**Background**
Integrators of warehouse transport systems buy vehicles and fit them into their own fleets. They need an autonomous pallet forklift that takes a pallet from the floor, carries it through halls where people walk, and sets it down again. We expect to sell 300 a year.

**Goals**
- Carry 800 kg with its centre 600 mm from the fork heel, and raise the forks 120 mm under it within 5 s.
- Drive laden at 1.2 m/s or more on the level, and climb 5 % ramps up to 10 m long.
- Turn about a point under its load.
- Work for two hours between charges and charge itself.
- Find its way by fixed features of the hall, seen all round from at least 1.7 m above the floor, over the top of its load.
- Cost no more than EUR 15,000 to make, bought parts included.

**Constraints**
- Pallets: European, 1,200 x 800 mm, entered from the 800 mm end, with no bottom boards across the entry. The two openings are 100 mm high and 227.5 mm wide, and measure 600 mm over both.
- Existing charging docks: two contacts, one above the other, 96 mm apart and centred 166 mm above the floor, 30 A.
- Size over everything: 1,850 mm long, 950 mm wide, 2,100 mm high.
- Mass: 400 kg at most, since laden trucks use goods lifts.
- Floors: dry and indoors, with sills up to 10 mm.
- Whatever stands above the body must take a 200 N push at 1.5 m height.
- Safety to ISO 3691-4, with stop buttons within reach from both sides.
- The load must stay up when power fails.
- Electrical units must be reachable without raising the truck.

## Design

### What the pallet and the ramp demand

The forks get 100 mm of height and 600 mm of width. I make them 85 mm high and 570 mm over both, which leaves 15 mm above and 15 mm at each outer side.

The truck should weigh about 340 kg, so 1,140 kg moves when laden. With 2 % rolling resistance, a 5 % ramp asks for 1,140 x 9.81 x 0.07 = 783 N.

The load centre lies at x = -656, measured from the rear edge of the body. The load wheels stand at x = -840 when lowered and -781 when raised, the drive wheel at x = 240. The load wheels therefore carry 83 to 88 % of the payload.

### Choosing a layout

| Question | Chosen | Rejected | Why |
|---|---|---|---|
| Carrying | rollers under the forks | counterbalance | a load 0.7 m ahead of the axle needs about 800 kg of truck 0.7 m behind it; the limit is 400 kg |
| Driving | one steered drive wheel | two fixed drive wheels | the rollers under the forks can't swivel, so every turn would drag them sideways |
| Lifting | hydraulic ram | self-locking screw | 8.9 kN x 0.024 m/s is 214 W; at 30 % efficiency a screw draws 0.7 kW, twice what a pump draws at 60 %, and its nut wears under the load |
| Moving the rollers | rods that pull | rods that push | a 20.6 mm rod, 695 mm long, buckles at about 38 kN; the load is 21 kN |
| Navigation sensor | on a pole | on the body | the body ends at 744 mm, below the load |

Battery, electrics and pump stand above the drive, so the body is only 402 mm long.

### Lifting level with 15 mm under the linkage

The ram lifts the fork heel. As it rises, two swing links hold back the long levers of a cross shaft. Its short levers pull a rod in each fork, which swings the rollers down. At full lift the carriers have turned 39.8° and dropped the rollers 120 mm, so the forks stay level.

The lowered position is the worst for the rods. Each fork's rollers carry 3.3 kN of payload and about 0.3 kN of own weight, 195 mm behind the pivot. The rod pulls 32.4 mm below it: 3.54 x 195 / 32.4 = 21 kN. At the 17.7 mm thread relief that gives 21,300 / 246 = 87 MPa.

A pulling rod must act below the pivot, which costs ground clearance. I trim the lowest eyes to leave 15 mm; the rear edges of the rod heads hang half a millimetre lower. A 5 % crest takes about 8 mm of that.

The cylinder is pinned at both ends, so only the rails guide the forks. Four track rollers, 310 mm apart in height, run in milled rails. Brass-tipped screws take the side load and are set on the built truck, which absorbs welding error.

### One wheel that drives, steers and brakes

The drive is bolted rigidly to the frame, so it takes its share of the payload. On springs it would get only their force. Two sprung castors steady the body. I estimate 1.9 kN on the drive wheel empty; the payload adds 1.0 to 1.3 kN.

| Axis | Needed | Available | In the load path |
|---|---|---|---|
| Lift | 7.85 kN payload + 1.0 kN forks = 8.9 kN, plus friction | 10.3 kN at 107 bar on the 35 mm ram | relief valve at 120 bar, hose rated 225 bar |
| Traction | 783 N x 0.105 m = 82 N m on the ramp, 24 on the level | 72 N m rated, 200 peak, through 24.7:1 | tyre grip of about 0.3 on the ramp |
| Steering | at most 0.8 x 3,200 N x 0.035 m = 90 N m | 50 N m x 4 = 200 N m, through 400:1 | 2 kN at the ring's teeth |

Steering reaches 110° each way. At 90° the truck turns about the middle of its load wheels. The spring brake gives 8 x 24.7 = 198 N m, against 59 N m to hold the laden truck on the ramp.

### Seeing people and stopping

Two safety scanners look out of slots at the front corners. Braking at 1 m/s² would stop the truck from 1.33 m/s in 0.9 m on the level, and with 0.4 m for reaction a 1.3 m field would do. That needs a grip of 0.40 from the one braked wheel.

Down a 5 % ramp the slope takes 0.49 m/s² of that, and the same grip stops the truck only after 1.33² / (2 x 0.51) = 1.7 m. I therefore set the drive to brake at 0.5 m/s² on ramp and level alike, and the protective field to 2.2 m at full speed: 1.33² / (2 x 0.5) = 1.8 m, plus 0.4 m for reaction. That counts from the bumper's face, 0.11 m ahead of the scanners; their measuring error must still be added before release, within their 3 m range.

Plates beside the forks end the side beams, so no safety field covers the rear. Reversing to a pallet is kept under 0.3 m/s, with ordinary sensors in the fork tips. This is the layout's weakest point. Before release, safety-rated sensors must cover the full width behind the forks, with and without a pallet, and stop the truck; which kind can see past a load has to be worked out, and it adds to the cost. The model doesn't have these rear sensors.

A pressure-sensitive bumper and two stop buttons remove the torque, close the brake and open the main contactor.

### Plate work for 300 trucks a year

Castings or press tools would need patterns and dies for dozens of pieces. The cost aim points to laser-cut plate in stock thicknesses, welded in jigs.

| Pieces | Material | Process | What it asks of the shape |
|---|---|---|---|
| Chassis, pole | S235 | laser, bend or roll, saw, weld, powder coat | flat outlines, threads tapped in the plate |
| Forks, heel, levers, carriers | S355 | laser, weld, ream | bores finished after welding |
| Guide rails | S355 | saw, mill | one straight groove |
| Rods, cross tube | S355 | saw, turn or bore, weld | round stock sizes |
| Linkage pins | 42CrMo4, bought quenched and tempered | turn, grind | plain diameters |
| Roller axles, bogie pins, steering pinion | C45 | turn, harden, grind; pinion hobbed | open ends for the hob |
| Roller hubs and tyres | S355, polyurethane | turn, cast on | two keying grooves |
| Hood | ABS | vacuum form, trim | draft, round corners |
| Charging block and plates | phenolic laminate, brass | mill; laser | features from the front |
| Lidar plate | aluminium | laser, drill | flat |
| Electrical plate | S235 | laser, bend, zinc plate | units screwed to one face |

I buy the drive wheel, slewing ring, steering gearmotor, cylinder, power pack, castors, bearings, battery, safety controller and sensors.

### Cables, assembly and access

Traction leads drop through the slewing ring from a slack turn that winds with the steering. The forks' sensor lead crosses in a hanging loop. One DN6 hose, bent at 100 mm radius, joins pump and cylinder. Lidar and screen leads run inside the pole.

The linkage is pinned together on the bench and fitted to the fork frame. The chassis is lowered over the track rollers, then cylinder, drive, electrics, steering motor, pump and battery go in. Pole, front panel, bumper and hood follow.

Two screws free the hood and expose the electrical units. The 15 kg battery slides out through a side hatch.

### Check against the brief

| Target | Verdict |
|---|---|
| 800 kg at 600 mm | ram and rods suffice statically: 10.3 kN for 8.9 plus friction, 87 MPa under a yield of 345; fatigue at the rods' threads and welds is to be worked out, and the welded forks are to be proof-loaded |
| 120 mm in 5 s | met: 2.9 s at 42 mm/s; the pallet rises 105 mm, as the first 15 mm is clearance |
| 1.2 m/s | met on the level: 1.33 m/s |
| 5 % ramp, 10 m | to be tested: torque is above the continuous rating, well under peak |
| Turning under the load | met: 110° each way |
| Two hours' work | to be tested: 1.54 kWh x 0.9 / about 0.47 kW = 2.9 h |
| View from 1.7 m | met: 1,876 mm |
| Pallet | met: 570 in 600 mm, 85 in 100 mm |
| Dock contacts | height and spacing met: 96 mm apart, centred at 166 mm; 30 A passes a 40 A fuse. The plates lie 29 mm behind the bumper's face, so the buyer must say how far the docks' contacts reach; charging by itself is to be tested |
| Length, width, height | met: 1,676 of 1,850, 852 of 950 and 1,900 of 2,100 mm; the side lamps set the width and stand 26 mm outside the pallet on each side |
| 400 kg | 340 kg estimated; to be weighed |
| 10 mm sills, dry floors | 14.5 mm clearance, but missed from rest at a square edge when laden: with the forks up, the leading rollers need 3.7 kN x 0.88 = 3.3 kN, and the drive peaks at 200 / 0.105 = 1.9 kN. The buyer must be asked whether the sills are or can be bevelled; crossing at speed is to be tested; painted steel and open slots suit dry halls only |
| 200 N push | to be tested: the pole's foot sees only 151 N m / 6,960 mm³ = 22 MPa, but its seat hangs on a rear wall of 4.8 mm sheet, which may flex; work out its stress and sway first, and thicken it if need be |
| ISO 3691-4 | not met: rear protection is missing; stopping downhill on one wheel stays doubtful until tested laden at full speed with the final field, and the rest is to be tested |
| Stop buttons | met: one on each side of the deck |
| Load held without power | met by the check valve; leakage to be tested |
| Access to electrics | met: two hood screws |
| EUR 15,000 | not costed; laser-cut plate and a formed hood serve it, but quotes for the bought parts are needed before release |

design.py (build123d, millimetres) builds the pieces and their assembly, and ends with product, the parts list, where each made piece names the folder of its shop programs. Its other words: bodies: what moves as one, the first standing still; joins: how the copies of a body hold; joints: a tree, each at 0 in the pose drawn; stops: copies that meet at the end of a range; loops: pins that close a linkage; couples: gears, screws, belts and cables; rolls: how it runs on the floor; springs: their two ends; cables: drawn only; order: each copy with the way it comes from, and how far; show: about six seconds of the product at work; along: threaded on before the wire is fixed; carries: the load of its use; yearly: how many are made in a year; spec: the ratings, loads, sizes and flows of such a product; drives: what moves each axis; tools: tool points with their payload; unit: two parts of one bought reducer or screw. Part 1 of 4:

FILE: design.py
"""Driverless low-lift pallet truck: 800 kg, 120 mm lift.

x runs from the forks to the hood, y to the truck's left, z up. x = 0 is the rear edge of the skirt.
"""
import cmath
import functools
import math

from build123d import *


# ---- Stock plate and sheet
T2, T3, T5, T6, T8, T10, T13, T16, T19, T25 = 2.28, 3.04, 4.76, 6.35, 7.94, 9.53, 12.7, 15.88, 19.05, 25.4
CLEAR = {3: 3.4, 4: 4.5, 5: 5.5, 6: 6.6, 8: 9, 10: 11}  # clearance holes
SUNK = {3: 6.8, 4: 9, 5: 11.3, 6: 13.5, 10: 22.5}  # countersinks for ISO 10642
LEAD_IN, BEND_R = 0.5, 4  # chamfer at a bore's mouth; inside radius in 3 mm sheet
SIDES = (-1, 1)  # right, left

# ---- Body
HALF_W, FRONT_X, REAR_X, CORNER_R = 370, 402, 18, 85
SKIRT_Z, HOOD_Z, DECK_Z, SHOULDER_R = 35, 250, 744, 43
INNER_W, INNER_X, INNER_R = HALF_W - T5, FRONT_X - T5, CORNER_R - T5
SHOULDER_Z, DECK_HALF, UNDER_DECK = DECK_Z - SHOULDER_R, HALF_W - SHOULDER_R, DECK_Z - T5
SEAM_X, DECK_FRONT = 234, 162  # the sloping seam between side wall and hood, at its foot and head
STEP_Z, STEP_RISE = 480, 30  # the side wall reaches further back beside the guide rails
TONGUE_X, TONGUE_HALF, TONGUE_ROOT, TONGUE_R = 242, 122, 205, 70
SLOT_Z, SLOT_H, SLOT_END, SLOT_STEP_X = 115, 50, 247, 272  # the scanners' slot
SLOT_POST_X, SLOT_POST_W, SLOT_WALL_X = 59, 20, 4
LIGHT_Z, LIGHT_H, LIGHT_X, LIGHT_Y, LENS_GAP = 200, 11, 287, 261, 0.3
HATCH_X, HATCH_Z, HATCH_W, HATCH_H, HATCH_GAP = 101, 420, 128, 187, 1
HATCH_SCREWS = [(HATCH_X + s * 42.5, 398) for s in SIDES]
LAMP_X, LAMP_Z, LAMP_HOLE = 64, 651, 12.5
HANG_HOLE, HANG_D = (27, 45), 7
SLIT_ZS, SLIT_L, SLIT_W = (175, 237), 12, 1  # in the side wall's rear edge
PANEL_HALF = 163
PANEL_SCREWS = [(s * 149, z) for s in SIDES for z in (87, 199)]
VENT_Z, VENT_D, VENT_PITCH, VENTS = 89, 5, 20, 9  # under the charging block
FRAME_HALF, FRAME_TOP, FRAME_X = SLOT_END - T3, 262, INNER_X - T10
FRAME_WINDOW = (240, 186, 132)  # width, height, middle
BULK_Z, BULK_TOP = HOOD_Z - T25, HOOD_Z  # the bulkhead
WELL_L, WELL_W, WELL_R = 256, 280, 100  # the drive wheel's well
BULK_CABLE, BULK_CABLE_D = (350, 190), 28
STOP_TILT, BEAM_STOP_X, BEAM_STOP_W, BEAM_STOP_H = 14, -36, 50, 84  # the plates that end the scanners' side beams

# ---- Deck controls
ESTOP_X, ESTOP_Y, CONTROL_X, CONTROL_PITCH, PANEL_HOLE = 76, 309, 192, 43, 22.3
DECK_SCREW_X, DECK_SCREW_Y = 149, 260
TONGUE_HOLES, TONGUE_HOLE_D = [(198, s * 129) for s in SIDES], 5

# ---- Hood
HOOD_T, HOOD_GAP, HOOD_LIFT, HOOD_DRAFT = 3, 1.5, 0.6, 2.6
HOOD_HALF, HOOD_TOP, HOOD_CORNER_R, HOOD_TOP_R = 369.3, 738.7, 78, 37
BOW_Z, BOW_R = 320, 900  # the front bows back above this height
RECESS_HALF, RECESS_TOP_HALF, RECESS_Z0, RECESS_Z1 = 212, 239, 316, 740  # of the sunk panel, before its draft
RECESS_R, RECESS_TOP_R, RECESS_DEPTH, RECESS_DRAFT, RECESS_RIM_R, RECESS_FLOOR_R = 36, 48, 12, 15, 7, 6  # blends that the hot sheet follows
HOOD_NOTCH_X, HOOD_NOTCH_HALF = 220, 112  # clears the deck controls
HOOD_SCREW_X, HOOD_SCREW_Z = 232, 328
SEAM_LEAN = math.atan2(SEAM_X - DECK_FRONT, SHOULDER_Z - HOOD_Z)

# ---- Charging block and bumper
BLOCK_Z, BLOCK_W, BLOCK_H, BLOCK_T, BLOCK_R, BLOCK_SCREW_Y = 166, 150, 140, 23, 19, 52
CONTACT_L, CONTACT_W, CONTACT_PITCH, CONTACT_SINK, CONTACT_STUD_Y = 132, 36, 96, 6, 30
CONTACT_PLAY, BLOCK_SINK_D, BLOCK_SINK, BLOCK_SLEEVE_D = 0.6, 13, 8, 8
LUG_WINDOW_L, LUG_WINDOW_W = 23, 26  # between centres
CONTACT_ZS = [BLOCK_Z + s * CONTACT_PITCH / 2 for s in SIDES]
BUMPER_HALF, BUMPER_X, BUMPER_Z, BUMPER_H, BUMPER_D = 279, 423, 62, 26, 31
EAR_Y, EAR_Z, EAR_TOP, EAR_W, EAR_R, EAR_RELIEF, BRACKET_R = 228, 92, 103, 30, 8, 3, 2.5
BUMPER_SCREWS, BUMPER_SCREW_Z, BUMPER_LEAD_Y, BUMPER_LEAD_Z, BUMPER_LEAD_D = (-200, 0, 200), 59, -100, 60, 7

# ---- Pole, screen and lidar
POLE_X, POLE_D, POLE_WALL = 85, 60.325, 2.8
FLANGE_FRONT, FLANGE_HALF = 126, 108
FLANGE_SCREWS = [(x, s * 92) for x in (42, 110) for s in SIDES]
SEAT_Z, SEAT_HALF, RIB_Z, RIB_SCREW_Z, RIB_HOLE = DECK_Z - T13, FLANGE_HALF + 2, 640, 710, 14
RIB_SCREWS = [(s * (SEAT_HALF + T10 / 2), RIB_SCREW_Z) for s in SIDES]
HEAD_Z, HEAD_H, HEAD_W, HEAD_R, HEAD_WALL = 1769, 63, 120.65, 10, 3
HEAD_FLOOR_Z, SPACER_L, SPACER_PITCH = 1780, 50, 88
CAP_Z, CAP_W, CAP_T, CAP_NOTCH = HEAD_FLOOR_Z + SPACER_L, 112, T13, (44, 20)
LIDAR_Z, LIDAR_W, LIDAR_BASE_H, LIDAR_D, LIDAR_H, LIDAR_PITCH = CAP_Z + CAP_T, 68, 33, 62, 57, 50
LIDAR_BAND, LIDAR_POST, LIDAR_POST_H, LIDAR_TOP_D = 7, 8, 3, 59
SCREEN_X, SCREEN_Z, SCREEN_W, SCREEN_H, SCREEN_T, SCREEN_BACK = 191, 1546, 276, 218, 20, 150
GLASS_W, GLASS_H, GLASS_RISE, CHIN_H, CHIN_INSET = 258, 180, 16, 33, 3
VESA, SCREEN_ARM_PITCH = 75, 50  # VESA 75

# ---- Forks
LIFT = 120
FORK_Y = 201  # 570 over the forks, in the 600 between the outer blocks of a Euro pallet, EN 13698-1
FORK_W, FORK_TOP, FORK_BOTTOM = 168, 85, 30
TIP_X, TAPER_X, TAPER_ANGLE, TAPER_R, TIP_STEP = -1222, -1083, 21, 26, 26
UNDER_FORK, FORK_INNER = FORK_TOP - T6, FORK_W / 2 - T8
TAPER = math.radians(TAPER_ANGLE)
TIP_HALF = FORK_W / 2 - (TAPER_X - TIP_X) * math.tan(TAPER)
NOSE_R = TIP_HALF / math.tan(math.pi / 4 - TAPER / 2)
NOSE_X, NOSE_HALF = TIP_X + NOSE_R * (1 - math.sin(TAPER)), NOSE_R * math.cos(TAPER)  # where the round nose meets the taper
NOSE_BACK, TIP_SENSOR_X, TIP_SENSOR_PITCH = -1156, -1170, 22
WINDOW_L, WINDOW_W, WINDOW_END = 172, 100, 72
BOSS_WINDOW_L, BOSS_WINDOW_W, BOSS_WINDOW_Y = 52, 28, 48
NOTCHES = ((-630, 22), (-572, 8))  # x, diameter; the rod's pin comes out through the larger when the forks are up
HEEL_X, HEEL_TOP = -40, 470  # front face; a pallet meets the heel before the beam stops
HEEL_BACK, HEEL_HALF = HEEL_X - T16, FORK_Y + FORK_W / 2
PAYLOAD_KG, PAYLOAD_N, LOAD_CENTRE_X = 800, 7850, HEEL_BACK - 600
GUARD_D, GUARD_WALL, GUARD_Z = 9.525, 1.2, 36  # cable guards
GUARD_Y = FORK_INNER - GUARD_D / 2
JUNCTION_Y, JUNCTION_Z = -150, 415  # a hand reaches the junction box over the heel
PALLET_EYE = (-40, 110)  # faces a Euro pallet's cross board on the floor, and its middle deck board on the forks

# ---- Load wheels
PIVOT_X, PIVOT_Z, PIVOT_D = -645, 61, 20
ROLLER_D, ROLLER_W, ROLLER_PITCH, HUB_D = 80, 64, 90, 68
BOGIE_X, BOGIE_Z = -840, ROLLER_D / 2
SHIM_T, ROLLER_PLAY, BOGIE_H, BOGIE_SEAT_D, AXLE_D = 0.5, 0.5, 40, 14, 20  # a roller floats on its axle, so that the plates don't clamp its bearings
BOGIE_IN = ROLLER_W / 2 + SHIM_T + ROLLER_PLAY
BOGIE_OUT = BOGIE_IN + T10
ARM_IN = BOGIE_OUT + 0.8
ARM_OUT = ARM_IN + T16
BOSS_Y, BOSS_FOOT = FORK_INNER - T16 / 2, 19
BOGIE_JOURNAL, BOGIE_STUB, BOGIE_HEAD, SLIP = ARM_OUT + 0.4 - BOGIE_OUT, 9.2, 22, 0.01
BOGIE_HOLES = [k * ROLLER_PITCH / 2 for k in (-1, 0, 1)]  # for spring pins
SEAT_D, BEARING_W, HUB_BORE = 46.98, 14, 41.3  # for 6204, 47 N7
TYRE_KEY_Z, TYRE_KEY_W, TYRE_KEY_D = 20, 4, HUB_D - 2  # two grooves key the tyre to its hub
WEB_X, WEB_Z, WEB_H = -722, 44, 32
GUARD_XS, TIP_GUARD_XS = (PIVOT_X + 35, HEEL_BACK - 40), (-1060, PIVOT_X - 35)  # a punch reaches the pivot's spring pin between the cable guards

# ---- Lift linkage
PIN_D, PIN_HEAD, PIN_PLAY, PIN_PRESS, PIN_SEAT = 16, 19, 0.03, 0.04, 7  # a pin is tight under its head, so that it turns in the bush
BUSH_D, PIVOT_BUSH_D, SHAFT_BUSH_D, SHAFT_BUSH_L = 18, 23, 28, 25
SHAFT_X, SHAFT_Z, SHAFT_PIN_D, TUBE_D, TUBE_BORE = 60, 38, 25, 38.1, 25.4
LONG_ARM, SHORT_ARM, CARRIER_ARM, EYE_RISE = (174, 57), (-20, 30), (-9, -33), 3  # the lowest eyes stand so far over their holes, for 15 of ground clearance
HINGE_X, HINGE_Z, HINGE_SEAT = 210, 192, BULK_Z - T13
HINGE_SCREW_X, HINGE_SCREW_Y, HINGE_EDGE = 15, 37, 12  # outboard of the link
HINGE_SCREWS = [(s * HINGE_SCREW_X, HINGE_SCREW_Y) for s in SIDES]
LINK_FOOT = (SHAFT_X + LONG_ARM[0], SHAFT_Z + LONG_ARM[1])
ROD_FRONT = (SHAFT_X + SHORT_ARM[0], SHAFT_Z + SHORT_ARM[1])
ROD_REAR = (PIVOT_X + CARRIER_ARM[0], PIVOT_Z + CARRIER_ARM[1])
LINK_L, ROD_SPAN = math.dist(LINK_FOOT, (HINGE_X, HINGE_Z)), math.dist(ROD_FRONT, ROD_REAR)
EYE_R, EYE_TAIL, ROD_D, ROD_START, ROD_HEAD_L, ROD_HEAD_TAP = 15, 32, 20.637, 38, 62, 28  # 21 kN in each rod at 800 kg
ROD_EYE_R, CROWN_X, CROWN_R, TAIL_HALF, TAIL_R = 16, 12, 10, 12, 1  # the rod's eye is deepest at its crown, since its flank passes over the cross tube
ROD_M, ROD_PITCH, ROD_THREAD, RELIEF_D, RELIEF_R, RELIEF_W = 20, 1.5, 46, 17.7, 2, 6
ROD_L, ROD_BEVEL = ROD_SPAN - EYE_TAIL - ROD_START, 8.5  # the butt weld fills the bevel and melts through its root
CLEVIS_IN = T19 / 2 + 0.8
CLEVIS_OUT = CLEVIS_IN + T10
CHEEK_OUT, CHEEK_FRONT, CHEEK_TOP, CHEEK_FOOT = FORK_Y + 45.5, 24, 468, 23
CHEEK_IN = CHEEK_OUT - T19
SHAFT_BOSS_D, SHAFT_HEAD, SHAFT_HOLE, PULLER_L = 40, 30, 18, 12  # boss and cheek give the shaft pin a seat 44 long
TUBE_L, SHAFT_PIN_L, RAM_HEAD_W, RAM_GAP = 2 * CHEEK_IN - 1, T25 + T19 + SHAFT_BUSH_L + 1.5, 52, 30
LINK_GRIP, CARRIER_GRIP, RAM_GRIP = 2 * CLEVIS_OUT + 0.8, 2 * ARM_OUT + 0.8, RAM_HEAD_W + 0.3
AXLE_HOLES, PIVOT_HOLES = [s * (BOGIE_IN + T10 / 2) for s in SIDES], [s * BOSS_Y for s in SIDES]
PIN_SLOT_W, PIN_SLOT_DEPTH = 3.175, 2  # a driver turns a pin by it until its cross holes line up

# ---- Fork guide
RAIL_X, RAIL_Y, RAIL_W, RAIL_T, RAIL_GROOVE, RAIL_DEPTH, RAIL_TOP = 4, CHEEK_OUT + 4, 57.15, 31.75, 40.8, 25, 590
RAIL_BACK, LEDGE_Z, FLARE_W, FLARE_L = RAIL_Y + RAIL_T, SLOT_Z - T10, 3, 12
TRACK_D, TRACK_W, TRACK_HEAD, TRACK_STUD, TRACK_SHANK, TRACK_WASHER, TRACK_ZS = 40, 20, 21.5, 18, 36.5, 3, (130, 440)  # KR 40
THRUST_ZS, THRUST_L, THRUST_PAD, THRUST_PLAY = (TRACK_ZS[0] + 45, TRACK_ZS[1] - 45), 60, 3, 0.3  # set on the built truck, they take up 4 a side between the two weldments
FINGER = 25  # left over what rises
CHEEK_GAP_Y, CHEEK_GAP_TOP = CHEEK_IN - 20, CHEEK_TOP + LIFT + FINGER  # room for cheeks and rollers in the bulkhead and rear wall
LIFT_SWITCH_Y, FLAG_Z, FLAG_L, FLAG_W = 70, 450, 27, 24
LIFT_SWITCH_ZS = (FLAG_Z - 4, FLAG_Z + LIFT + 4)
FORK_LEAD, GLAND_D = (-40, 400), 12

# ---- Hydraulics
RAM_X, RAM_Z, RAM_D, BARREL_D, BARREL_H = 60, 520, 35, 55, 230
BLADE_GAP, BLADE_REACH, BLADE_FOOT, BLADE_R = 16, 84, 250, 20
FOOT_L, FOOT_W, FOOT_T, FOOT_PIN_Z, FOOT_PIN_D, TANG_W = 68, 130, 14, 283, 20, 28  # the cylinder is pinned at both ends, so that only the rails guide the forks
PORT_Z, PORT_REACH, PORT_D, FITTING_L = 325, 40, 13.2, 32  # G 1/4
HOSE_D, HOSE_BEND_R = 12, 100  # DN6 to EN 857 1SC, 225 bar
FOOT_SCREWS = [(RAM_X + a * 20, s * 48) for a in SIDES for s in SIDES]
PACK_X, PACK_Y, PACK_Z, PACK_W, PACK_H, PACK_PORT, PACK_VALVE = 285, -235, 405, 100, 50, -30, 28  # under the hood's right corner
PACK_BOLTS = [(a * 41, b * 41) for a in SIDES for b in SIDES]
PACK_SCREWS, PACK_SEAT = [s * 35 for s in SIDES], PACK_Y - PACK_W / 2

# ---- Drive and steering
STEER_X, WHEEL_D, WHEEL_W, STEER_RANGE = 240, 210, 70, 110
AXLE_Z, LAYSHAFT_Z = WHEEL_D / 2, 58
PLATE_Z = BULK_TOP + T16  # the drive is bolted to the frame, so that its wheel takes its share of the payload
PLATE_TOP, RING_Z, RING_H, TURN_PLATE_Z, DUCT_FLOOR = PLATE_Z + T16, PLATE_Z - 32, 28, 214, 3
PAD_Y, PAD_L, PAD_W, PAD_SCREW_X, PAD_DOWEL_D, PAD_DOWEL_L = 165, 120, 30, 45, 10, 30
MODULE, RING_TEETH, PINION_TEETH, BACKLASH = 2.5, 80, 20, 0.2
RING_BORE, RING_PILOT, RING_RACE, INNER_PCD, OUTER_PCD, RING_BOLTS = 80, 90, 144, 116, 170, 8
PINION_R, PINION_ANGLE, PINION_Z, PINION_W = MODULE * (RING_TEETH + PINION_TEETH) / 2, 45, RING_Z + 3, 26
PINION_BORE, KEY_W, KEY_L, KEY_FLOOR, KEYWAY = 20, 6, 20, 6.5, 12.8
GEARBOX_PILOT, GEARBOX_PITCH, DOWEL_D, DOWEL_L, DOWEL_PRESS = 60, 70, 16, 60, 0.03
SHROUD_R, SHROUD_ARC, SHROUD_H, SHROUD_CLEAR = 31, 260, 39, 104  # the pinion's guard
PINION_AT = (PINION_R * math.cos(math.radians(PINION_ANGLE)), PINION_R * math.sin(math.radians(PINION_ANGLE)))
LUG_ANGLE, LUG_R = PINION_ANGLE + 180, 113
SWITCH_ANGLES = [LUG_ANGLE + s * (STEER_RANGE + 7.5) for s in SIDES]  # the lug's edge trips them at 111 degrees
STOP_ANGLES = [LUG_ANGLE + s * (STEER_RANGE + 20.5) for s in SIDES]  # and meets the dowels at 120
CASTOR_X, CASTOR_Y, CASTOR_D, CASTOR_TRAIL, CASTOR_PITCH = 318, 282, 75, 24, 70
CASTOR_PIVOT, CASTOR_SWING, SPRING_X, SPRING_Z, SPRING_L = (54, 34), 7.5, 28, 44, 42  # the wheel gives 10 from 250 N on
SCANNER_X, SCANNER_Y, SCANNER_D, SCANNER_PITCH = 340, 308, 46, 76
ROOF_Z = SLOT_Z + SLOT_H

# ---- Battery and electrics
BATTERY_Z, BATTERY_W, BATTERY_H, BATTERY_END = 330, 116, 180, -55
BATTERY_X, TRAY_Y0, TRAY_Y1 = HATCH_X + 5, -358, -104
BATTERY_FRONT = BATTERY_X + BATTERY_W / 2
BATTERY_SCREWS = [(y, 375) for y in (-320, -130)]
GEAR_X, GEAR_BEND_R, GEAR_FOOT = 132, 5, BULK_TOP + 1.6  # the electrical plate's back, and its foot on shims
GEAR_FACE = GEAR_X + T5
GEAR_HALF, GEAR_Z, APRON_Y, APRON_Z, LEG_Y, GEAR_FLANGE = 322, 518, 18, 308, 236, 30
LEG_SCREWS = [(GEAR_X + 20, y) for y in (252, 306)]
CLIP_X, CLIP_Z, CLIP_D, CLIP_RISE, CLIP_SCREW, CLIP_LEGS = STEER_X + 2.5, 461, 14, 9.3, 13.5, 1.8  # holds the drive's cables over the steering axis
GROMMETS, GROMMET_HOLE, WALL_HOLE = [(-294, 706), (-64, 706), (0, 698), (64, 706), (294, 706)], 20, 16
UNITS = {  # on the electrical plate: y, z, width, height, depth
    "controller": (-258, 628, 118, 130, 38),
    "switch": (-22, 625, 50, 110, 28),
    "radio": (30, 625, 40, 110, 24),
    "converter": (88, 625, 60, 110, 36),
    "steering drive": (168, 628, 78, 130, 40),
    "traction drive": (268, 628, 100, 130, 48),
    "isolator": (58, 474, 56, 76, 34),
    "fuse": (122, 474, 32, 76, 22),
    "main contactor": (186, 474, 52, 76, 46),
    "charge contactor": (279, 474, 52, 76, 46),
    "safety controller": (72, 372, 100, 110, 45),
    "branch fuses": (162, 372, 68, 100, 40),
    "precharge": (216, 372, 30, 76, 34),
    "charge diode": (247, 372, 24, 76, 24),
    "negative bar": (279, 378, 32, 76, 22),
    "sounder": (279, 300, 44, 60, 26),
}
BOARD_Y, BOARD_Z, BOARD_W, BOARD_H, BOARD_T, BOARD_INSET, BOARD_LIFT = -124, 630, 136, 110, 1.6, 5, 10
PLUG_PITCH, PLUG_ROW = 14, 42
PLUG_ROWS = (("right light", "pump", "valve", "brake", "safety", "charge contactor", "sounder", "left light"),
             ("right lamp", "controller", "deck", "supply", "forks", "fork down", "fork up", "left lamp"))
PLUGS = {name: ((k - 3.5) * PLUG_PITCH, s * PLUG_ROW) for s, row in zip(SIDES, PLUG_ROWS) for k, name in enumerate(row)}
BOARD_HOLES = [(a * u, b * v) for u, v in ((BOARD_W / 2 - BOARD_INSET, BOARD_H / 2 - BOARD_INSET), (2 * PLUG_PITCH, PLUG_ROW - 13)) for a in SIDES for b in SIDES]

ON_FLOOR = (Align.CENTER, Align.CENTER, Align.MIN)


# ---------------------------------------------------------------- Sketch helpers
def polar(radius, angle):
    return radius * math.cos(math.radians(angle)), radius * math.sin(math.radians(angle))


def outline(*corners):
    """A closed outline through corners (u, v), or (u, v, radius) for a rounded one."""
    with BuildSketch() as sketch:
        Polygon(*[c[:2] for c in corners], align=None)
        for u, v, radius in (c for c in corners if len(c) == 3):
            fillet(sketch.vertices().sort_by_distance((u, v, 0))[0], radius)
    return sketch.sketch


def mirrored(*half):
    """The corners of an outline that is symmetric about its first axis, from those on one side."""
    return [*half, *[(c[0], -c[1], *c[2:]) for c in reversed(half)]]


def belt(*eyes):
    """The outline drawn taut round the eyes (u, v, radius), which are listed anticlockwise."""
    rim = []
    for (u0, v0, r0), (u1, v1, r1) in zip(eyes, eyes[1:] + eyes[:1]):
        normal = math.atan2(v1 - v0, u1 - u0) - math.acos((r0 - r1) / math.hypot(u1 - u0, v1 - v0))
        rim.append([(u + r * math.cos(normal), v + r * math.sin(normal)) for u, v, r in ((u0, v0, r0), (u1, v1, r1))])
    with BuildSketch() as sketch:
        with BuildLine():
            for (a, b), (c, _) in zip(rim, rim[1:] + rim[:1]):
                TangentArc(b, c, tangent=Line(a, b) % 1)
        make_face()
    return sketch.sketch


def gear(teeth):
    """Involute teeth of 20 degrees, the first on the u axis."""
    pitch = MODULE * teeth / 2
    base, tip, root = pitch * math.cos(math.radians(20)), pitch + MODULE, pitch - 1.25 * MODULE

    def involute(r):
        angle = math.acos(base / max(r, base))
        return math.degrees(math.tan(angle) - angle)

    half = 90 / teeth - math.degrees(BACKLASH / 4 / pitch) + involute(pitch)
    foot = max(base, root)
    radii = [foot + (tip - foot) * k / 4 for k in range(5)]
    with BuildSketch() as sketch:
        with BuildLine():
            for middle in (360 / teeth * n for n in range(teeth)):
                for side in SIDES:
                    Spline(*[polar(r, middle + side * (half - involute(r))) for r in radii])
                    if root < base:
                        Line(polar(root, middle + side * half), polar(base, middle + side * half))
                Line(*[polar(tip, middle + side * (half - involute(tip))) for side in SIDES])
                Line(polar(root, middle + half - involute(root)), polar(root, middle + 360 / teeth - half + involute(root)))
        make_face()
    return sketch.sketch


def rims(part, *diameters):
    """The round edges of these diameters: the mouths of bores, which get a lead-in."""
    return [e for e in part.edges().filter_by(GeomType.CIRCLE) if e.is_closed and any(abs(2 * e.radius - d) < 0.005 for d in diameters)]


def facing(point, way, x=None):
    """The place at a point whose z axis points that way."""
    return Plane(origin=point, z_dir=way, x_dir=x or ((0, 1, 0) if abs(way[0]) > 0.9 else (1, 0, 0))).location


def turned(*profile):
    """A solid of revolution about z from its half section (radius, z)."""
    with BuildPart() as part:
        with BuildSketch(Plane.XZ):
            add(outline(*profile))
        revolve(axis=Axis.Z)
    return part.part


# ---------------------------------------------------------------- Chassis: one weldment, its origin on the floor under the rear edge
@functools.cache
def side_wall():
    with BuildPart() as wall:
        with BuildSketch(Plane.XY.offset(SKIRT_Z)):  # skirt with its rolled corner
            add(outline((0, HALF_W), (FRONT_X, HALF_W, CORNER_R), (FRONT_X, PANEL_HALF), (INNER_X, PANEL_HALF), (INNER_X, INNER_W, INNER_R), (0, INNER_W)))
        extrude(amount=HOOD_Z - SKIRT_Z)
        with BuildSketch(Plane.XZ.offset(-HALF_W)):  # flank
            add(outline((0, HOOD_Z), (SEAM_X, HOOD_Z), (DECK_FRONT, SHOULDER_Z), (REAR_X, SHOULDER_Z), (REAR_X, STEP_Z + STEP_RISE), (0, STEP_Z)))
        extrude(amount=T5)
        with BuildSketch(Plane.YZ.offset(REAR_X)):  # rolled shoulder
            with Locations((DECK_HALF, SHOULDER_Z)):
                Circle(SHOULDER_R)
                Circle(SHOULDER_R - T5, mode=Mode.SUBTRACT)
                Rectangle(SHOULDER_R, SHOULDER_R, align=Align.MIN, mode=Mode.INTERSECT)
        extrude(amount=DECK_FRONT - REAR_X)
        with BuildSketch(Plane.XY.offset(SLOT_Z)):  # scanner slot, with one post left standing
            with Locations((-1, SLOT_END)):
                Rectangle(FRONT_X + 2, HALF_W, align=Align.MIN)
            with Locations((SLOT_POST_X, HALF_W)):
                Rectangle(SLOT_POST_W, 4 * T5, mode=Mode.SUBTRACT)
        extrude(amount=SLOT_H, mode=Mode.SUBTRACT)
        with Locations((LIGHT_X, LIGHT_Y, LIGHT_Z)):  # light slot
            Box(FRONT_X, HALF_W, LIGHT_H, align=Align.MIN, mode=Mode.SUBTRACT)
        with BuildSketch(Plane.XZ.offset(-HALF_W)):
            with Locations((LAMP_X, LAMP_Z)):
                Circle(LAMP_HOLE / 2)
            with Locations(HANG_HOLE):
                Circle(HANG_D / 2)
            with Locations(*[(0, z) for z in SLIT_ZS]):
                Rectangle(2 * SLIT_L, SLIT_W)
        extrude(amount=T5, mode=Mode.SUBTRACT)
        with Locations(facing((FRONT_X, EAR_Y, EAR_Z), (1, 0, 0))):
            Hole(CLEAR[8] / 2, T5)
    return wall.part


def make_left_wall():
    return side_wall()


def make_right_wall():
    with BuildPart() as wall:
        add(mirror(side_wall(), Plane.XZ, mode=Mode.PRIVATE))
        with BuildSketch(Plane.XZ.offset(INNER_W)):  # the battery slides in here
            with Locations((HATCH_X, HATCH_Z)):
                RectangleRounded(HATCH_W + 2 * HATCH_GAP, HATCH_H + 2 * HATCH_GAP, 3)
        extrude(amount=T5, mode=Mode.SUBTRACT)
    return wall.part


def make_deck():
    with BuildPart() as deck:
        with BuildSketch():
            add(outline(*mirrored((FLANGE_FRONT + 0.5, FLANGE_HALF + 0.5, 3), (REAR_X, FLANGE_HALF + 0.5), (REAR_X, DECK_HALF), (DECK_FRONT, DECK_HALF),
                                  (DECK_FRONT, TONGUE_ROOT, TONGUE_R), (TONGUE_X, TONGUE_HALF, TONGUE_R))))
            with Locations(*[(ESTOP_X, s * ESTOP_Y) for s in SIDES], *[(CONTROL_X, k * CONTROL_PITCH) for k in range(-2, 3)]):
                Circle(PANEL_HOLE / 2, mode=Mode.SUBTRACT)
            with Locations(*TONGUE_HOLES):
                Circle(TONGUE_HOLE_D / 2, mode=Mode.SUBTRACT)
        extrude(amount=T5)
        with Locations(*[(DECK_SCREW_X, s * DECK_SCREW_Y, T5) for s in SIDES]):
            CounterSinkHole(CLEAR[4] / 2, SUNK[4] / 2, counter_sink_angle=90)
    return deck.part


def make_rear_wall():
    half = [(SEAT_Z, FLANGE_HALF + 0.5), (UNDER_DECK, FLANGE_HALF + 0.5), (UNDER_DECK, INNER_W, SHOULDER_R - T5), (BULK_TOP, INNER_W),
            (BULK_TOP, RAIL_BACK), (CHEEK_GAP_TOP, RAIL_BACK, 5), (CHEEK_GAP_TOP, CHEEK_GAP_Y, 5), (BULK_TOP, CHEEK_GAP_Y),
            (BULK_TOP, BLADE_GAP), (RAM_Z + LIFT + BLADE_R + FINGER, BLADE_GAP, 8)]
    with BuildPart() as wall:
        with BuildSketch(Plane.YZ):
            add(outline(*[(c[1], c[0], *c[2:]) for c in mirrored(*half)]))
            with Locations(*[(LIFT_SWITCH_Y, z) for z in LIFT_SWITCH_ZS]):  # M12 x 1
                Circle(6, mode=Mode.SUBTRACT)
            with Locations(FORK_LEAD):  # M12 x 1.5
                Circle(GLAND_D / 2, mode=Mode.SUBTRACT)
        extrude(amount=T5)
    return wall.part


def make_bulkhead():
    rail_front = RAIL_X + RAIL_W / 2
    with BuildPart() as plate:
        with BuildSketch():
            add(outline(*mirrored((BLADE_REACH, BLADE_GAP, 10), (REAR_X, BLADE_GAP), (REAR_X, CHEEK_GAP_Y), (rail_front, CHEEK_GAP_Y, 8), (rail_front, RAIL_BACK),
                                  (REAR_X, RAIL_BACK), (REAR_X, INNER_W), (SLOT_STEP_X, INNER_W), (SLOT_STEP_X, FRAME_HALF - 4, 15), (FRAME_X, FRAME_HALF - 4))))
            with Locations((STEER_X, 0)):
                RectangleRounded(WELL_L, WELL_W, WELL_R, mode=Mode.SUBTRACT)
                with Locations(PINION_AT):
                    Circle(SHROUD_R + 8, mode=Mode.SUBTRACT)
            with Locations(*[(BULK_CABLE[0], s * BULK_CABLE[1]) for s in SIDES]):
                Circle(BULK_CABLE_D / 2, mode=Mode.SUBTRACT)
            with Locations(*FOOT_SCREWS):  # M10
                Circle(5, mode=Mode.SUBTRACT)
            with Locations(*LEG_SCREWS):  # M6
                Circle(3, mode=Mode.SUBTRACT)
        extrude(amount=T25)
        with Locations(*[(HINGE_X + x, s * (FORK_Y + y), T25) for s in SIDES for x, y in HINGE_SCREWS]):
            CounterSinkHole(CLEAR[10] / 2, SUNK[10] / 2, counter_sink_angle=90)
    return plate.part


def make_front_frame():  # its upper edge backs the hood
    width, height, middle = FRAME_WINDOW
    with BuildPart() as frame:
        with BuildSketch(Plane.YZ):
            add(outline((-FRAME_HALF, SKIRT_Z), (FRAME_HALF, SKIRT_Z), (FRAME_HALF, FRAME_TOP, 8), (-FRAME_HALF, FRAME_TOP, 8)))
            with Locations((0, middle + 4)):
                RectangleRounded(width, height - 8, 10, mode=Mode.SUBTRACT)
            with Locations(*PANEL_SCREWS):  # M6
                Circle(3, mode=Mode.SUBTRACT)
            with Locations(*[(s * EAR_Y, EAR_Z) for s in SIDES]):  # M8
                Circle(4, mode=Mode.SUBTRACT)
        extrude(amount=T10)
    return frame.part


def make_slot_floor():
    castor_x, castor_y, stop_y = CASTOR_X - 48, CASTOR_Y - 46, HALF_W - BEAM_STOP_W
    with BuildPart() as floor:
        with BuildSketch():
            add(outline((BEAM_STOP_X, stop_y), (0, stop_y, 5), (0, RAIL_BACK), (castor_x, RAIL_BACK, 8), (castor_x, castor_y, 8), (FRAME_X, castor_y), (FRAME_X, FRAME_HALF),
                        (INNER_X, FRAME_HALF), (INNER_X, INNER_W, INNER_R), (0, INNER_W), (0, HALF_W), (BEAM_STOP_X, HALF_W)))
            with Locations((CASTOR_X, CASTOR_Y)):  # M8
                with GridLocations(CASTOR_PITCH, CASTOR_PITCH, 2, 2):
                    Circle(4, mode=Mode.SUBTRACT)
        extrude(amount=T10 / 2, both=True)
    return floor.part


def make_slot_wall():
    with BuildPart() as wall:
        with BuildSketch():
            add(outline((SLOT_WALL_X, RAIL_BACK), (SLOT_STEP_X, RAIL_BACK, BEND_R), (SLOT_STEP_X, FRAME_HALF, BEND_R + T3), (INNER_X, FRAME_HALF), (INNER_X, SLOT_END),
                        (SLOT_STEP_X + T3, SLOT_END, BEND_R), (SLOT_STEP_X + T3, RAIL_BACK + T3, BEND_R + T3), (SLOT_WALL_X, RAIL_BACK + T3)))
        extrude(amount=SLOT_H / 2, both=True)
    return wall.part


def make_slot_roof():
    with BuildPart() as roof:
        with BuildSketch():
            add(outline((0, RAIL_BACK), (SLOT_STEP_X, RAIL_BACK, BEND_R), (SLOT_STEP_X, FRAME_HALF, BEND_R + T3), (INNER_X, FRAME_HALF), (INNER_X, INNER_W, INNER_R), (0, INNER_W)))
            with Locations((SCANNER_X, SCANNER_Y)):
                Circle(SCANNER_D / 2 + 1, mode=Mode.SUBTRACT)
                with GridLocations(SCANNER_PITCH, 0, 2, 1):  # M3
                    Circle(1.5, mode=Mode.SUBTRACT)
        extrude(amount=T3 / 2, both=True)
    return roof.part


def make_beam_stop():
    with BuildPart() as plate:
        with BuildSketch(Plane.YZ):
            RectangleRounded(BEAM_STOP_W, BEAM_STOP_H, 3)
        extrude(amount=-T5)
    return plate.part


def make_guide_rail():
    half = RAIL_GROOVE / 2
    with BuildPart() as rail:
        with BuildSketch():
            Rectangle(RAIL_W, RAIL_T, align=(Align.CENTER, Align.MIN))
            Rectangle(RAIL_GROOVE, RAIL_DEPTH, align=(Align.CENTER, Align.MIN), mode=Mode.SUBTRACT)
        extrude(amount=RAIL_TOP - LEDGE_Z)
        with BuildSketch(Plane.XZ):  # lead-in for the rollers
            add(outline((-half - FLARE_W, 0), (half + FLARE_W, 0), (half, FLARE_L), (-half, FLARE_L)))
        extrude(amount=-RAIL_DEPTH, mode=Mode.SUBTRACT)
    return rail.part


def make_drive_pad():
    with BuildPart() as pad:
        with BuildSketch():
            RectangleRounded(PAD_L, PAD_W, 5)
            Circle((PAD_DOWEL_D - DOWEL_PRESS) / 2, mode=Mode.SUBTRACT)  # R7
            with GridLocations(2 * PAD_SCREW_X, 0, 2, 1):  # M10
                Circle(5, mode=Mode.SUBTRACT)
        extrude(amount=T16)
    return pad.part


def make_pump_bracket():
    rear, front, heel, toe = PACK_X - PACK_W / 2, PACK_X + PACK_W / 2, SLOT_STEP_X - 88, SLOT_STEP_X - 8
    with BuildPart() as bracket:
        with BuildSketch(Plane.XZ):
            add(outline((heel, BULK_TOP), (toe, BULK_TOP), (toe, BULK_TOP + 20, 20), (front, PACK_Z - 20, 20), (front, PACK_Z + 20, 10), (rear, PACK_Z + 20, 10)))
            with Locations(*[(PACK_X + x, PACK_Z) for x in PACK_SCREWS]):
                Circle(CLEAR[10] / 2, mode=Mode.SUBTRACT)
        extrude(amount=T10)
    return bracket.part


def make_hinge_plate():  # it takes its link and pin on the bench, and bears up against the bulkhead
    half, inboard, outboard = HINGE_SCREW_X + HINGE_EDGE, -CLEVIS_OUT - 7, HINGE_SCREW_Y + HINGE_EDGE
    with BuildPart() as plate:
        with BuildSketch():
            add(outline(*[(u, v, 5) for u, v in ((-half, inboard), (half, inboard), (half, outboard), (-half, outboard))]))
            with Locations(*HINGE_SCREWS):  # M10
                Circle(5, mode=Mode.SUBTRACT)
        extrude(amount=T13)
    return plate.part


def make_hinge_lug():
    with BuildPart() as lug:
        with BuildSketch(Plane.XZ):
            add(outline((-20, HINGE_SEAT - HINGE_Z), (-20, -20, 16), (20, -20, 16), (20, HINGE_SEAT - HINGE_Z)))
            Circle(PIN_D / 2, mode=Mode.SUBTRACT)  # H7
        extrude(amount=T10 / 2, both=True)
        chamfer(rims(lug, PIN_D), LEAD_IN)
    return lug.part


def make_hood_tab():
    with BuildPart() as tab:
        with BuildSketch(Plane.XZ):
            add(outline((-45, -20, 4), (9, -20, 8), (9, 20, 8), (-45, 20, 4)))
            Circle(2.5, mode=Mode.SUBTRACT)  # M5
        extrude(amount=T6 / 2, both=True)
    return tab.part


def make_pole_seat():
    with BuildPart() as seat:
        with BuildSketch():
            with Locations((REAR_X + T5, 0)):
                Rectangle(FLANGE_FRONT - REAR_X - T5, 2 * SEAT_HALF, align=(Align.MIN, Align.CENTER))
            with Locations((POLE_X, 0)):
                Circle(20, mode=Mode.SUBTRACT)
            with Locations(*FLANGE_SCREWS):  # M6
                Circle(3, mode=Mode.SUBTRACT)
        extrude(amount=-T13)
    return seat.part


def make_seat_rib():
    with BuildPart() as rib:
        with BuildSketch(Plane.XZ):
            add(outline((REAR_X + T5, RIB_Z), (REAR_X + 30, RIB_Z, 10), (GEAR_X, RIB_SCREW_Z - 16), (GEAR_X, UNDER_DECK), (REAR_X + T5, UNDER_DECK)))
        extrude(amount=T10 / 2, both=True)
        with Locations(facing((GEAR_X, 0, RIB_SCREW_Z), (1, 0, 0))):  # M5
            Hole(2.5, RIB_HOLE)
    return rib.part


def make_battery_tray():
    half, height = BATTERY_W / 2, BATTERY_Z - BULK_TOP
    with BuildPart() as tray:
        with BuildSketch(Plane.XZ):
            add(outline((-half, 0), (-half, height, BEND_R + T3), (half, height, BEND_R + T3), (half, 0), (half - T3, 0),
                        (half - T3, height - T3, BEND_R), (T3 - half, height - T3, BEND_R), (T3 - half, 0)))
        extrude(amount=TRAY_Y1 - TRAY_Y0)
    return tray.part


def make_battery_guide():
    (y0, z), (y1, _) = BATTERY_SCREWS
    with BuildPart() as guide:
        with BuildSketch(Plane.YZ):
            add(outline((y0 - 20, z - 80, 5), (y1 + 20, z - 80, 5), (y1 + 20, z + 20, 8), (y0 - 20, z + 20, 8)))
            with Locations(*BATTERY_SCREWS):
                Circle(CLEAR[6] / 2, mode=Mode.SUBTRACT)
        extrude(amount=T3)
    return guide.part


def make_battery_stop():  # the battery's screw holes line up when it lies against the nose
    tail, toe, nose, under, top = TRAY_Y1 - 46, TRAY_Y1 + 29, BATTERY_END + 17, BATTERY_Z - T3, BATTERY_Z + 30
    with BuildPart() as stop:
        with BuildSketch(Plane.YZ):
            add(outline((tail, BULK_TOP), (toe, BULK_TOP), (toe, under - 37, 10), (nose, under - 17, 10), (nose, top, 5), (BATTERY_END, top), (BATTERY_END, under, 2), (tail, under)))
        extrude(amount=T8 / 2, both=True)
    return stop.part


# ---------------------------------------------------------------- Covers and fittings
def hood_form(inset):
    """The hood's outer shape, or what lies so far inside it, run on past its rim."""
    draft, top, back, low = math.tan(math.radians(HOOD_DRAFT)), DECK_Z + 20, DECK_FRONT - 30, HOOD_Z - 20
    crown = (FRONT_X - BOW_R + math.sqrt((BOW_R - inset) ** 2 - (top - BOW_Z) ** 2), top)
    with BuildPart() as form:
        with BuildSketch(Plane.XZ):
            with BuildLine():
                Polyline(crown, (back, top), (back, low), (FRONT_X - inset, low), (FRONT_X - inset, BOW_Z))
                RadiusArc((FRONT_X - inset, BOW_Z), crown, inset - BOW_R)
            make_face()
        extrude(amount=HALF_W + 30, both=True)
        for s in SIDES:  # the flanks draw in from the seam
            split(bisect_by=Plane(origin=(SEAM_X, s * (HOOD_HALF - inset), HOOD_Z), z_dir=(draft * math.cos(SEAM_LEAN), s, draft * math.sin(SEAM_LEAN))), keep=Keep.BOTTOM)
        fillet([e for e in form.edges() if e.center().X > 320 and abs(e.center().Y) > 300], HOOD_CORNER_R - inset)
        split(bisect_by=Plane(origin=(DECK_FRONT, 0, HOOD_TOP - inset), z_dir=(draft, 0, 1)), keep=Keep.BOTTOM)
        fillet([e for e in form.faces().sort_by(Axis.Z)[-1].edges() if e.center().X > back + 1], HOOD_TOP_R - inset)
    return form.part


@functools.cache
def hood_body(inset):
    """The form with its sunk panel."""
    with BuildPart() as recess:
        with BuildSketch(Plane.YZ.offset(FRONT_X + 1)):
            half = [(RECESS_HALF + inset, RECESS_Z0 - inset, RECESS_R + inset), (RECESS_TOP_HALF + inset, RECESS_Z1 + inset, RECESS_TOP_R + inset)]
            add(outline(*half, *[(-y, z, r) for y, z, r in reversed(half)]))
        extrude(amount=-125, taper=RECESS_DRAFT)
        with BuildSketch(Plane.XZ):
            with Locations((FRONT_X - BOW_R, BOW_Z)):
                Circle(BOW_R - RECESS_DEPTH - inset)
        extrude(amount=HALF_W, both=True, mode=Mode.SUBTRACT)
    with BuildPart() as body:
        add(hood_form(inset))
        add(recess.part, mode=Mode.SUBTRACT)
        floor = min(body.faces(), key=lambda f: f.distance_to((FRONT_X - RECESS_DEPTH - inset, 0, BOW_Z + 30)))
        walls = [f for f in body.faces() if f != floor and any(e in floor.edges() for e in f.edges())]
        rim = [e for f in walls for e in f.edges() if e.distance_to(floor) > 1]
        fillet(rim, RECESS_RIM_R - inset)
        floor = min(body.faces(), key=lambda f: f.distance_to((FRONT_X - RECESS_DEPTH - inset, 0, BOW_Z + 30)))
        fillet(floor.edges(), RECESS_FLOOR_R + inset)
    return body.part


def make_hood():
    with BuildPart() as hood:
        add(hood_body(0))
        add(hood_body(HOOD_T), mode=Mode.SUBTRACT)
        split(bisect_by=Plane.XY.offset(HOOD_Z + HOOD_LIFT))
        split(bisect_by=Plane(origin=(SEAM_X + HOOD_GAP, 0, HOOD_Z), z_dir=(math.cos(SEAM_LEAN), 0, math.sin(SEAM_LEAN))))
        split(bisect_by=Plane.YZ.offset(DECK_FRONT + HOOD_GAP))
        with Locations(Pos(HOOD_NOTCH_X, 0, HOOD_TOP) * Rot(0, -math.degrees(SEAM_LEAN), 0)):
            Box(100, 2 * HOOD_NOTCH_HALF, 40, align=(Align.MAX, Align.CENTER, Align.CENTER), mode=Mode.SUBTRACT)
        with Locations(facing((HOOD_SCREW_X, 0, HOOD_SCREW_Z), (0, 1, 0))):
            Cylinder(CLEAR[6] / 2, 2 * HALF_W + 2, mode=Mode.SUBTRACT)
    return hood.part


def make_hatch():
    with BuildPart() as hatch:
        with BuildSketch():
            RectangleRounded(HATCH_W, HATCH_H, 2)
        extrude(amount=T5)
        with Locations(*[(x - HATCH_X, z - HATCH_Z, T5) for x, z in HATCH_SCREWS]):
            CounterSinkHole(CLEAR[5] / 2, SUNK[5] / 2, counter_sink_angle=90)
    return hatch.part


def make_front_panel():
    with BuildPart() as panel:
        with BuildSketch(Plane.YZ):
            with Locations((0, (SKIRT_Z + HOOD_Z) / 2)):
                Rectangle(2 * PANEL_HALF - 1.5, HOOD_Z - SKIRT_Z)
            with Locations(*PANEL_SCREWS, *[(s * BLOCK_SCREW_Y, BLOCK_Z) for s in SIDES]):
                Circle(CLEAR[6] / 2, mode=Mode.SUBTRACT)
            with Locations(*[(CONTACT_STUD_Y + LUG_WINDOW_L / 2, z) for z in CONTACT_ZS]):  # the live studs and lugs stand 7 clear
                SlotCenterToCenter(LUG_WINDOW_L, LUG_WINDOW_W, mode=Mode.SUBTRACT)
            with Locations((BUMPER_LEAD_Y, BUMPER_LEAD_Z)):
                Circle(WALL_HOLE / 2, mode=Mode.SUBTRACT)
            with Locations((0, VENT_Z)):
                with GridLocations(VENT_PITCH, 0, VENTS, 1):
                    Circle(VENT_D / 2, mode=Mode.SUBTRACT)
        extrude(amount=T5)
    return panel.part


def make_charging_block():
    with BuildPart() as block:
        with BuildSketch():
            RectangleRounded(BLOCK_W, BLOCK_H, BLOCK_R)
        extrude(amount=BLOCK_T)
        with BuildSketch(Plane.XY.offset(BLOCK_T)):
            with GridLocations(0, CONTACT_PITCH, 1, 2):
                SlotOverall(CONTACT_L + CONTACT_PLAY, CONTACT_W + CONTACT_PLAY)
        extrude(amount=-CONTACT_SINK, mode=Mode.SUBTRACT)
        with Locations(*[(CONTACT_STUD_Y, z - BLOCK_Z, BLOCK_T) for z in CONTACT_ZS]):
            Hole(CLEAR[6] / 2)
        with Locations(*[(s * BLOCK_SCREW_Y, 0, BLOCK_T) for s in SIDES]):
            CounterBoreHole(BLOCK_SLEEVE_D / 2, BLOCK_SINK_D / 2, BLOCK_SINK)
    return block.part


def make_charging_plate():
    with BuildPart() as plate:
        with BuildSketch():
            SlotOverall(CONTACT_L, CONTACT_W)
        extrude(amount=T6)
        with Locations((CONTACT_STUD_Y, 0, T6)):
            CounterSinkHole(CLEAR[6] / 2, SUNK[6] / 2, counter_sink_angle=90)
    return plate.part

def make_bumper_bracket():
    reach, top, r = BUMPER_X - FRONT_X, BUMPER_Z + BUMPER_H / 2, BRACKET_R
    with BuildPart() as bracket:
        with BuildSketch(Plane.XZ):  # shelf and front flange
            add(outline((0, top), (reach, top, r + T2), (reach, top - BUMPER_H), (reach - T2, top - BUMPER_H), (reach - T2, top - T2, r), (0, top - T2)))
        extrude(amount=BUMPER_HALF, both=True)
        with Locations(*[(0, s * EAR_Y, top) for s in SIDES]):  # bend reliefs
            Box(2 * (r + 2 * T2), EAR_W + 2 * EAR_RELIEF, 3 * T2, mode=Mode.SUBTRACT)
        with BuildSketch(*[Plane.XZ.offset(s * EAR_Y) for s in SIDES]):  # ears
            add(outline((0, EAR_TOP), (0, top - T2, r + T2), (r + 2 * T2, top - T2), (r + 2 * T2, top), (T2, top, r), (T2, EAR_TOP)))
        extrude(amount=EAR_W / 2, both=True)
        fillet(bracket.edges().filter_by(Axis.X).group_by(Axis.Z)[-1], EAR_R)
        with BuildSketch(Plane.YZ):
            with Locations(*[(s * EAR_Y, EAR_Z) for s in SIDES]):
                Circle(CLEAR[8] / 2)
            with Locations(*[(y, BUMPER_SCREW_Z) for y in BUMPER_SCREWS]):
                Circle(CLEAR[5] / 2)
            with Locations((BUMPER_LEAD_Y, BUMPER_LEAD_Z)):
                Circle(BUMPER_LEAD_D / 2)
        extrude(amount=reach, mode=Mode.SUBTRACT)
    return bracket.part


def corner_band(outer, thickness, beyond):
    """A strip round the front corner that lies so far inside the wall's face, and runs so far past the light slot."""
    x, y, x0, y0 = FRONT_X - outer, HALF_W - outer, LIGHT_X - beyond, LIGHT_Y - beyond
    return outline((x0, y), (x, y, CORNER_R - outer), (x, y0), (x - thickness, y0), (x - thickness, y - thickness, CORNER_R - outer - thickness), (x0, y - thickness))


def make_light_lens():
    with BuildPart() as lens:
        extrude(corner_band(0, T5, -LENS_GAP), amount=LIGHT_H / 2 - LENS_GAP, both=True)
    return lens.part


def unit_holes(name):
    """A unit's screws on the electrical plate, about its middle: four on a wide one, else two."""
    _, _, width, height, _ = UNITS[name]
    return [(u, s * (height / 2 - 5)) for u in ((-width / 2 + 10, width / 2 - 10) if width > 70 else (0,)) for s in SIDES]


def make_electrical_plate():
    r = GEAR_BEND_R
    with BuildPart() as plate:
        with BuildSketch(Plane.XZ):
            add(outline((GEAR_FLANGE, UNDER_DECK), (0, UNDER_DECK, r + T5), (0, GEAR_FOOT, r + T5), (GEAR_FLANGE, GEAR_FOOT), (GEAR_FLANGE, GEAR_FOOT + T5),
                        (T5, GEAR_FOOT + T5, r), (T5, UNDER_DECK - T5, r), (GEAR_FLANGE, UNDER_DECK - T5)))
        extrude(amount=GEAR_HALF, both=True)
        with BuildSketch(Plane.YZ):  # room for the battery and the drive
            add(outline((-HALF_W, BULK_TOP), (LEG_Y, BULK_TOP), (LEG_Y, APRON_Z, 10), (APRON_Y, APRON_Z, 5), (APRON_Y, GEAR_Z, 10), (-HALF_W, GEAR_Z)))
        extrude(amount=GEAR_FLANGE, mode=Mode.SUBTRACT)
        with BuildSketch(Plane.YZ):
            with Locations(*GROMMETS):
                Circle(GROMMET_HOLE / 2)
            with Locations(*RIB_SCREWS):
                Circle(CLEAR[5] / 2)
            with Locations(*[(y + u, z + v) for name, (y, z, *_) in UNITS.items() for u, v in unit_holes(name)]):  # M4
                Circle(2)
            with Locations(*[(BOARD_Y + u, BOARD_Z + v) for u, v in BOARD_HOLES]):  # M3
                Circle(1.5)
        extrude(amount=T5, mode=Mode.SUBTRACT)
        with Locations(*[(DECK_SCREW_X - GEAR_X, s * DECK_SCREW_Y, UNDER_DECK) for s in SIDES]):  # M4
            Hole(2, T5)
        with Locations(*[(x - GEAR_X, y, GEAR_FOOT + T5) for x, y in LEG_SCREWS]):
            Hole(CLEAR[6] / 2, T5)
    return plate.part


def make_cable_arm():
    with BuildPart() as arm:
        with BuildSketch(Plane.XZ):
            add(outline(*mirrored((GEAR_FACE - CLIP_X, 8), (8, 8, 4))))
            with Locations((-CLIP_SCREW, 0)):  # M5
                Circle(2.5, mode=Mode.SUBTRACT)
        extrude(amount=-T6)
    return arm.part


def make_safety_board():
    with BuildPart() as board:
        with BuildSketch():
            RectangleRounded(BOARD_W, BOARD_H, 3)
            with Locations(*BOARD_HOLES):
                Circle(1.6, mode=Mode.SUBTRACT)
        extrude(amount=BOARD_T)
    return board.part


# ---------------------------------------------------------------- Pole
def make_pole():
    with BuildPart() as pole:
        with BuildSketch():
            Circle(POLE_D / 2)
            Circle(POLE_D / 2 - POLE_WALL, mode=Mode.SUBTRACT)
        extrude(amount=HEAD_FLOOR_Z - T5 - DECK_Z)
        with Locations(facing((POLE_D / 2, 0, SCREEN_Z - DECK_Z), (1, 0, 0))):  # the screen's cable
            Hole(WALL_HOLE / 2, 10)
    return pole.part


def make_pole_flange():
    with BuildPart() as flange:
        with BuildSketch():
            add(outline(*mirrored((REAR_X, FLANGE_HALF), (FLANGE_FRONT, FLANGE_HALF, 3))))
            with Locations((POLE_X, 0)):
                Circle(20, mode=Mode.SUBTRACT)
        extrude(amount=T13)
        with Locations(*[(x, y, T13) for x, y in FLANGE_SCREWS]):
            CounterSinkHole(CLEAR[6] / 2, SUNK[6] / 2, counter_sink_angle=90)
    return flange.part


def make_head_box():
    with BuildPart() as box:
        with BuildSketch():
            RectangleRounded(HEAD_W, HEAD_W, HEAD_R)
            RectangleRounded(HEAD_W - 2 * HEAD_WALL, HEAD_W - 2 * HEAD_WALL, HEAD_R - HEAD_WALL, mode=Mode.SUBTRACT)
        extrude(amount=HEAD_H)
    return box.part


def make_head_floor():
    with BuildPart() as floor:
        with BuildSketch():
            RectangleRounded(HEAD_W - 2 * HEAD_WALL - 0.2, HEAD_W - 2 * HEAD_WALL - 0.2, HEAD_R - HEAD_WALL)
            Circle(20, mode=Mode.SUBTRACT)
            with GridLocations(SPACER_PITCH, SPACER_PITCH, 2, 2):
                Circle(CLEAR[5] / 2, mode=Mode.SUBTRACT)
        extrude(amount=-T5)
    return floor.part


def make_lidar_plate():
    notch_w, notch_d = CAP_NOTCH
    with BuildPart() as plate:
        with BuildSketch():
            RectangleRounded(CAP_W, CAP_W, HEAD_R - 2)
            with Locations((0, -CAP_W / 2)):
                RectangleRounded(notch_w, 2 * notch_d, 7, mode=Mode.SUBTRACT)
            Circle(10, mode=Mode.SUBTRACT)
            with GridLocations(LIDAR_PITCH, LIDAR_PITCH, 2, 2):
                Circle(CLEAR[4] / 2, mode=Mode.SUBTRACT)
            with GridLocations(SPACER_PITCH, SPACER_PITCH, 2, 2):  # M5
                Circle(2.5, mode=Mode.SUBTRACT)
        extrude(amount=CAP_T)
    return plate.part


def make_screen_arm():
    with BuildPart() as arm:
        with BuildSketch():
            with Locations((POLE_D / 3, 0)):
                Rectangle(SCREEN_BACK - T5 - POLE_X - POLE_D / 3, 54, align=(Align.MIN, Align.CENTER))
            Circle(POLE_D / 2, mode=Mode.SUBTRACT)
        extrude(amount=T5 / 2, both=True)
    return arm.part


def make_screen_plate():
    with BuildPart() as plate:
        with BuildSketch():
            RectangleRounded(VESA + 20, VESA + 20, 8)
            Circle(9, mode=Mode.SUBTRACT)
            with GridLocations(VESA, VESA, 2, 2):
                Circle(CLEAR[4] / 2, mode=Mode.SUBTRACT)
        extrude(amount=-T5)
    return plate.part


# ---------------------------------------------------------------- Fork frame: one weldment
def fork_plan(inset=0):
    half = FORK_W / 2 - inset
    return [(HEEL_BACK, half), (TAPER_X + inset * math.tan(TAPER / 2), half, TAPER_R - inset), (NOSE_X + inset * math.sin(TAPER), NOSE_HALF - inset * math.cos(TAPER))]


def wheel_window():
    with BuildSketch() as window:
        with BuildLine():
            for s in SIDES:
                ThreePointArc((-WINDOW_L / 2, s * WINDOW_END / 2), (0, s * WINDOW_W / 2), (WINDOW_L / 2, s * WINDOW_END / 2))
                Line((s * WINDOW_L / 2, -WINDOW_END / 2), (s * WINDOW_L / 2, WINDOW_END / 2))
        make_face()
        fillet(window.vertices(), 4)
    return window.sketch


def make_fork_top():
    with BuildPart() as top:
        with BuildSketch():
            add(outline(*mirrored(*fork_plan())))
            with Locations((TIP_X + NOSE_R, 0)):
                Circle(NOSE_R)
            with Locations((BOGIE_X, 0)):
                add(wheel_window(), mode=Mode.SUBTRACT)
            with Locations(*[(PIVOT_X, s * BOSS_WINDOW_Y) for s in SIDES]):
                RectangleRounded(BOSS_WINDOW_L, BOSS_WINDOW_W, 3, mode=Mode.SUBTRACT)
            with Locations(*[(PIVOT_X, s * BOSS_Y) for s in SIDES]):
                Circle(2.5, mode=Mode.SUBTRACT)
        extrude(amount=T6)
        with Locations(*[(TIP_SENSOR_X, s * TIP_SENSOR_PITCH / 2, T6) for s in SIDES]):
            CounterSinkHole(CLEAR[3] / 2, SUNK[3] / 2, counter_sink_angle=90)
    return top.part


@functools.cache
def fork_side():
    kink = Plane(origin=(TAPER_X, FORK_W / 2, 0), x_dir=(-math.cos(TAPER), -math.sin(TAPER), 0), z_dir=(-math.sin(TAPER), math.cos(TAPER), 0))
    with BuildPart() as side:
        with BuildSketch(Plane.XY.offset(FORK_BOTTOM)):
            add(outline(*fork_plan(), *reversed(fork_plan(T8))))
        extrude(amount=UNDER_FORK - FORK_BOTTOM)
        with BuildSketch(kink):  # the tip is thin, so that its sensor looks out beneath it
            add(outline((TIP_STEP, 0), (200, 0), (200, UNDER_FORK - T16), (TIP_STEP, UNDER_FORK - T16, 4)))
        extrude(amount=-T8, mode=Mode.SUBTRACT)
        with BuildSketch(Plane.XZ.offset(-FORK_W / 2)):
            with Locations((PIVOT_X, PIVOT_Z)):  # H7
                Circle(PIVOT_D / 2)
            for x, d in NOTCHES:
                with Locations((x, FORK_BOTTOM)):
                    Circle(d / 2)
        extrude(amount=T8, mode=Mode.SUBTRACT)
    return side.part


def make_fork_side_left():
    return fork_side()


def make_fork_side_right():
    with BuildPart() as side:
        add(mirror(fork_side(), Plane.XZ, mode=Mode.PRIVATE))
    return side.part


def make_fork_nose():
    inner = fork_plan(T8)[-1]
    with BuildPart() as nose:
        with BuildSketch():
            with BuildLine():
                ThreePointArc((NOSE_X, NOSE_HALF), (TIP_X, 0), (NOSE_X, -NOSE_HALF))
                Polyline(*mirrored((NOSE_X, NOSE_HALF), inner, (NOSE_BACK, inner[1] - 6)))
            make_face()
            with Locations(*[(TIP_SENSOR_X, s * TIP_SENSOR_PITCH / 2) for s in SIDES]):
                Circle(CLEAR[3] / 2, mode=Mode.SUBTRACT)
        extrude(amount=-T16)
    return nose.part


def make_pivot_boss():
    with BuildPart() as boss:
        with BuildSketch(Plane.XZ):
            add(outline((-22, UNDER_FORK - PIVOT_Z), (-22, -BOSS_FOOT, 10), (22, -BOSS_FOOT, 10), (22, UNDER_FORK - PIVOT_Z)))
            Circle(PIVOT_D / 2, mode=Mode.SUBTRACT)  # H7
        extrude(amount=T16 / 2, both=True)
        chamfer(rims(boss, PIVOT_D), LEAD_IN)
        Cylinder(2.5, 50, mode=Mode.SUBTRACT)
    return boss.part


def guard_tube(start, end):
    with BuildPart() as tube:
        with BuildSketch(Plane.YZ):
            Circle(GUARD_D / 2)
            Circle(GUARD_D / 2 - GUARD_WALL, mode=Mode.SUBTRACT)
        extrude(amount=end - start)
    return tube.part


def make_cable_guard():
    return guard_tube(*GUARD_XS)


def make_tip_guard():
    return guard_tube(*TIP_GUARD_XS)
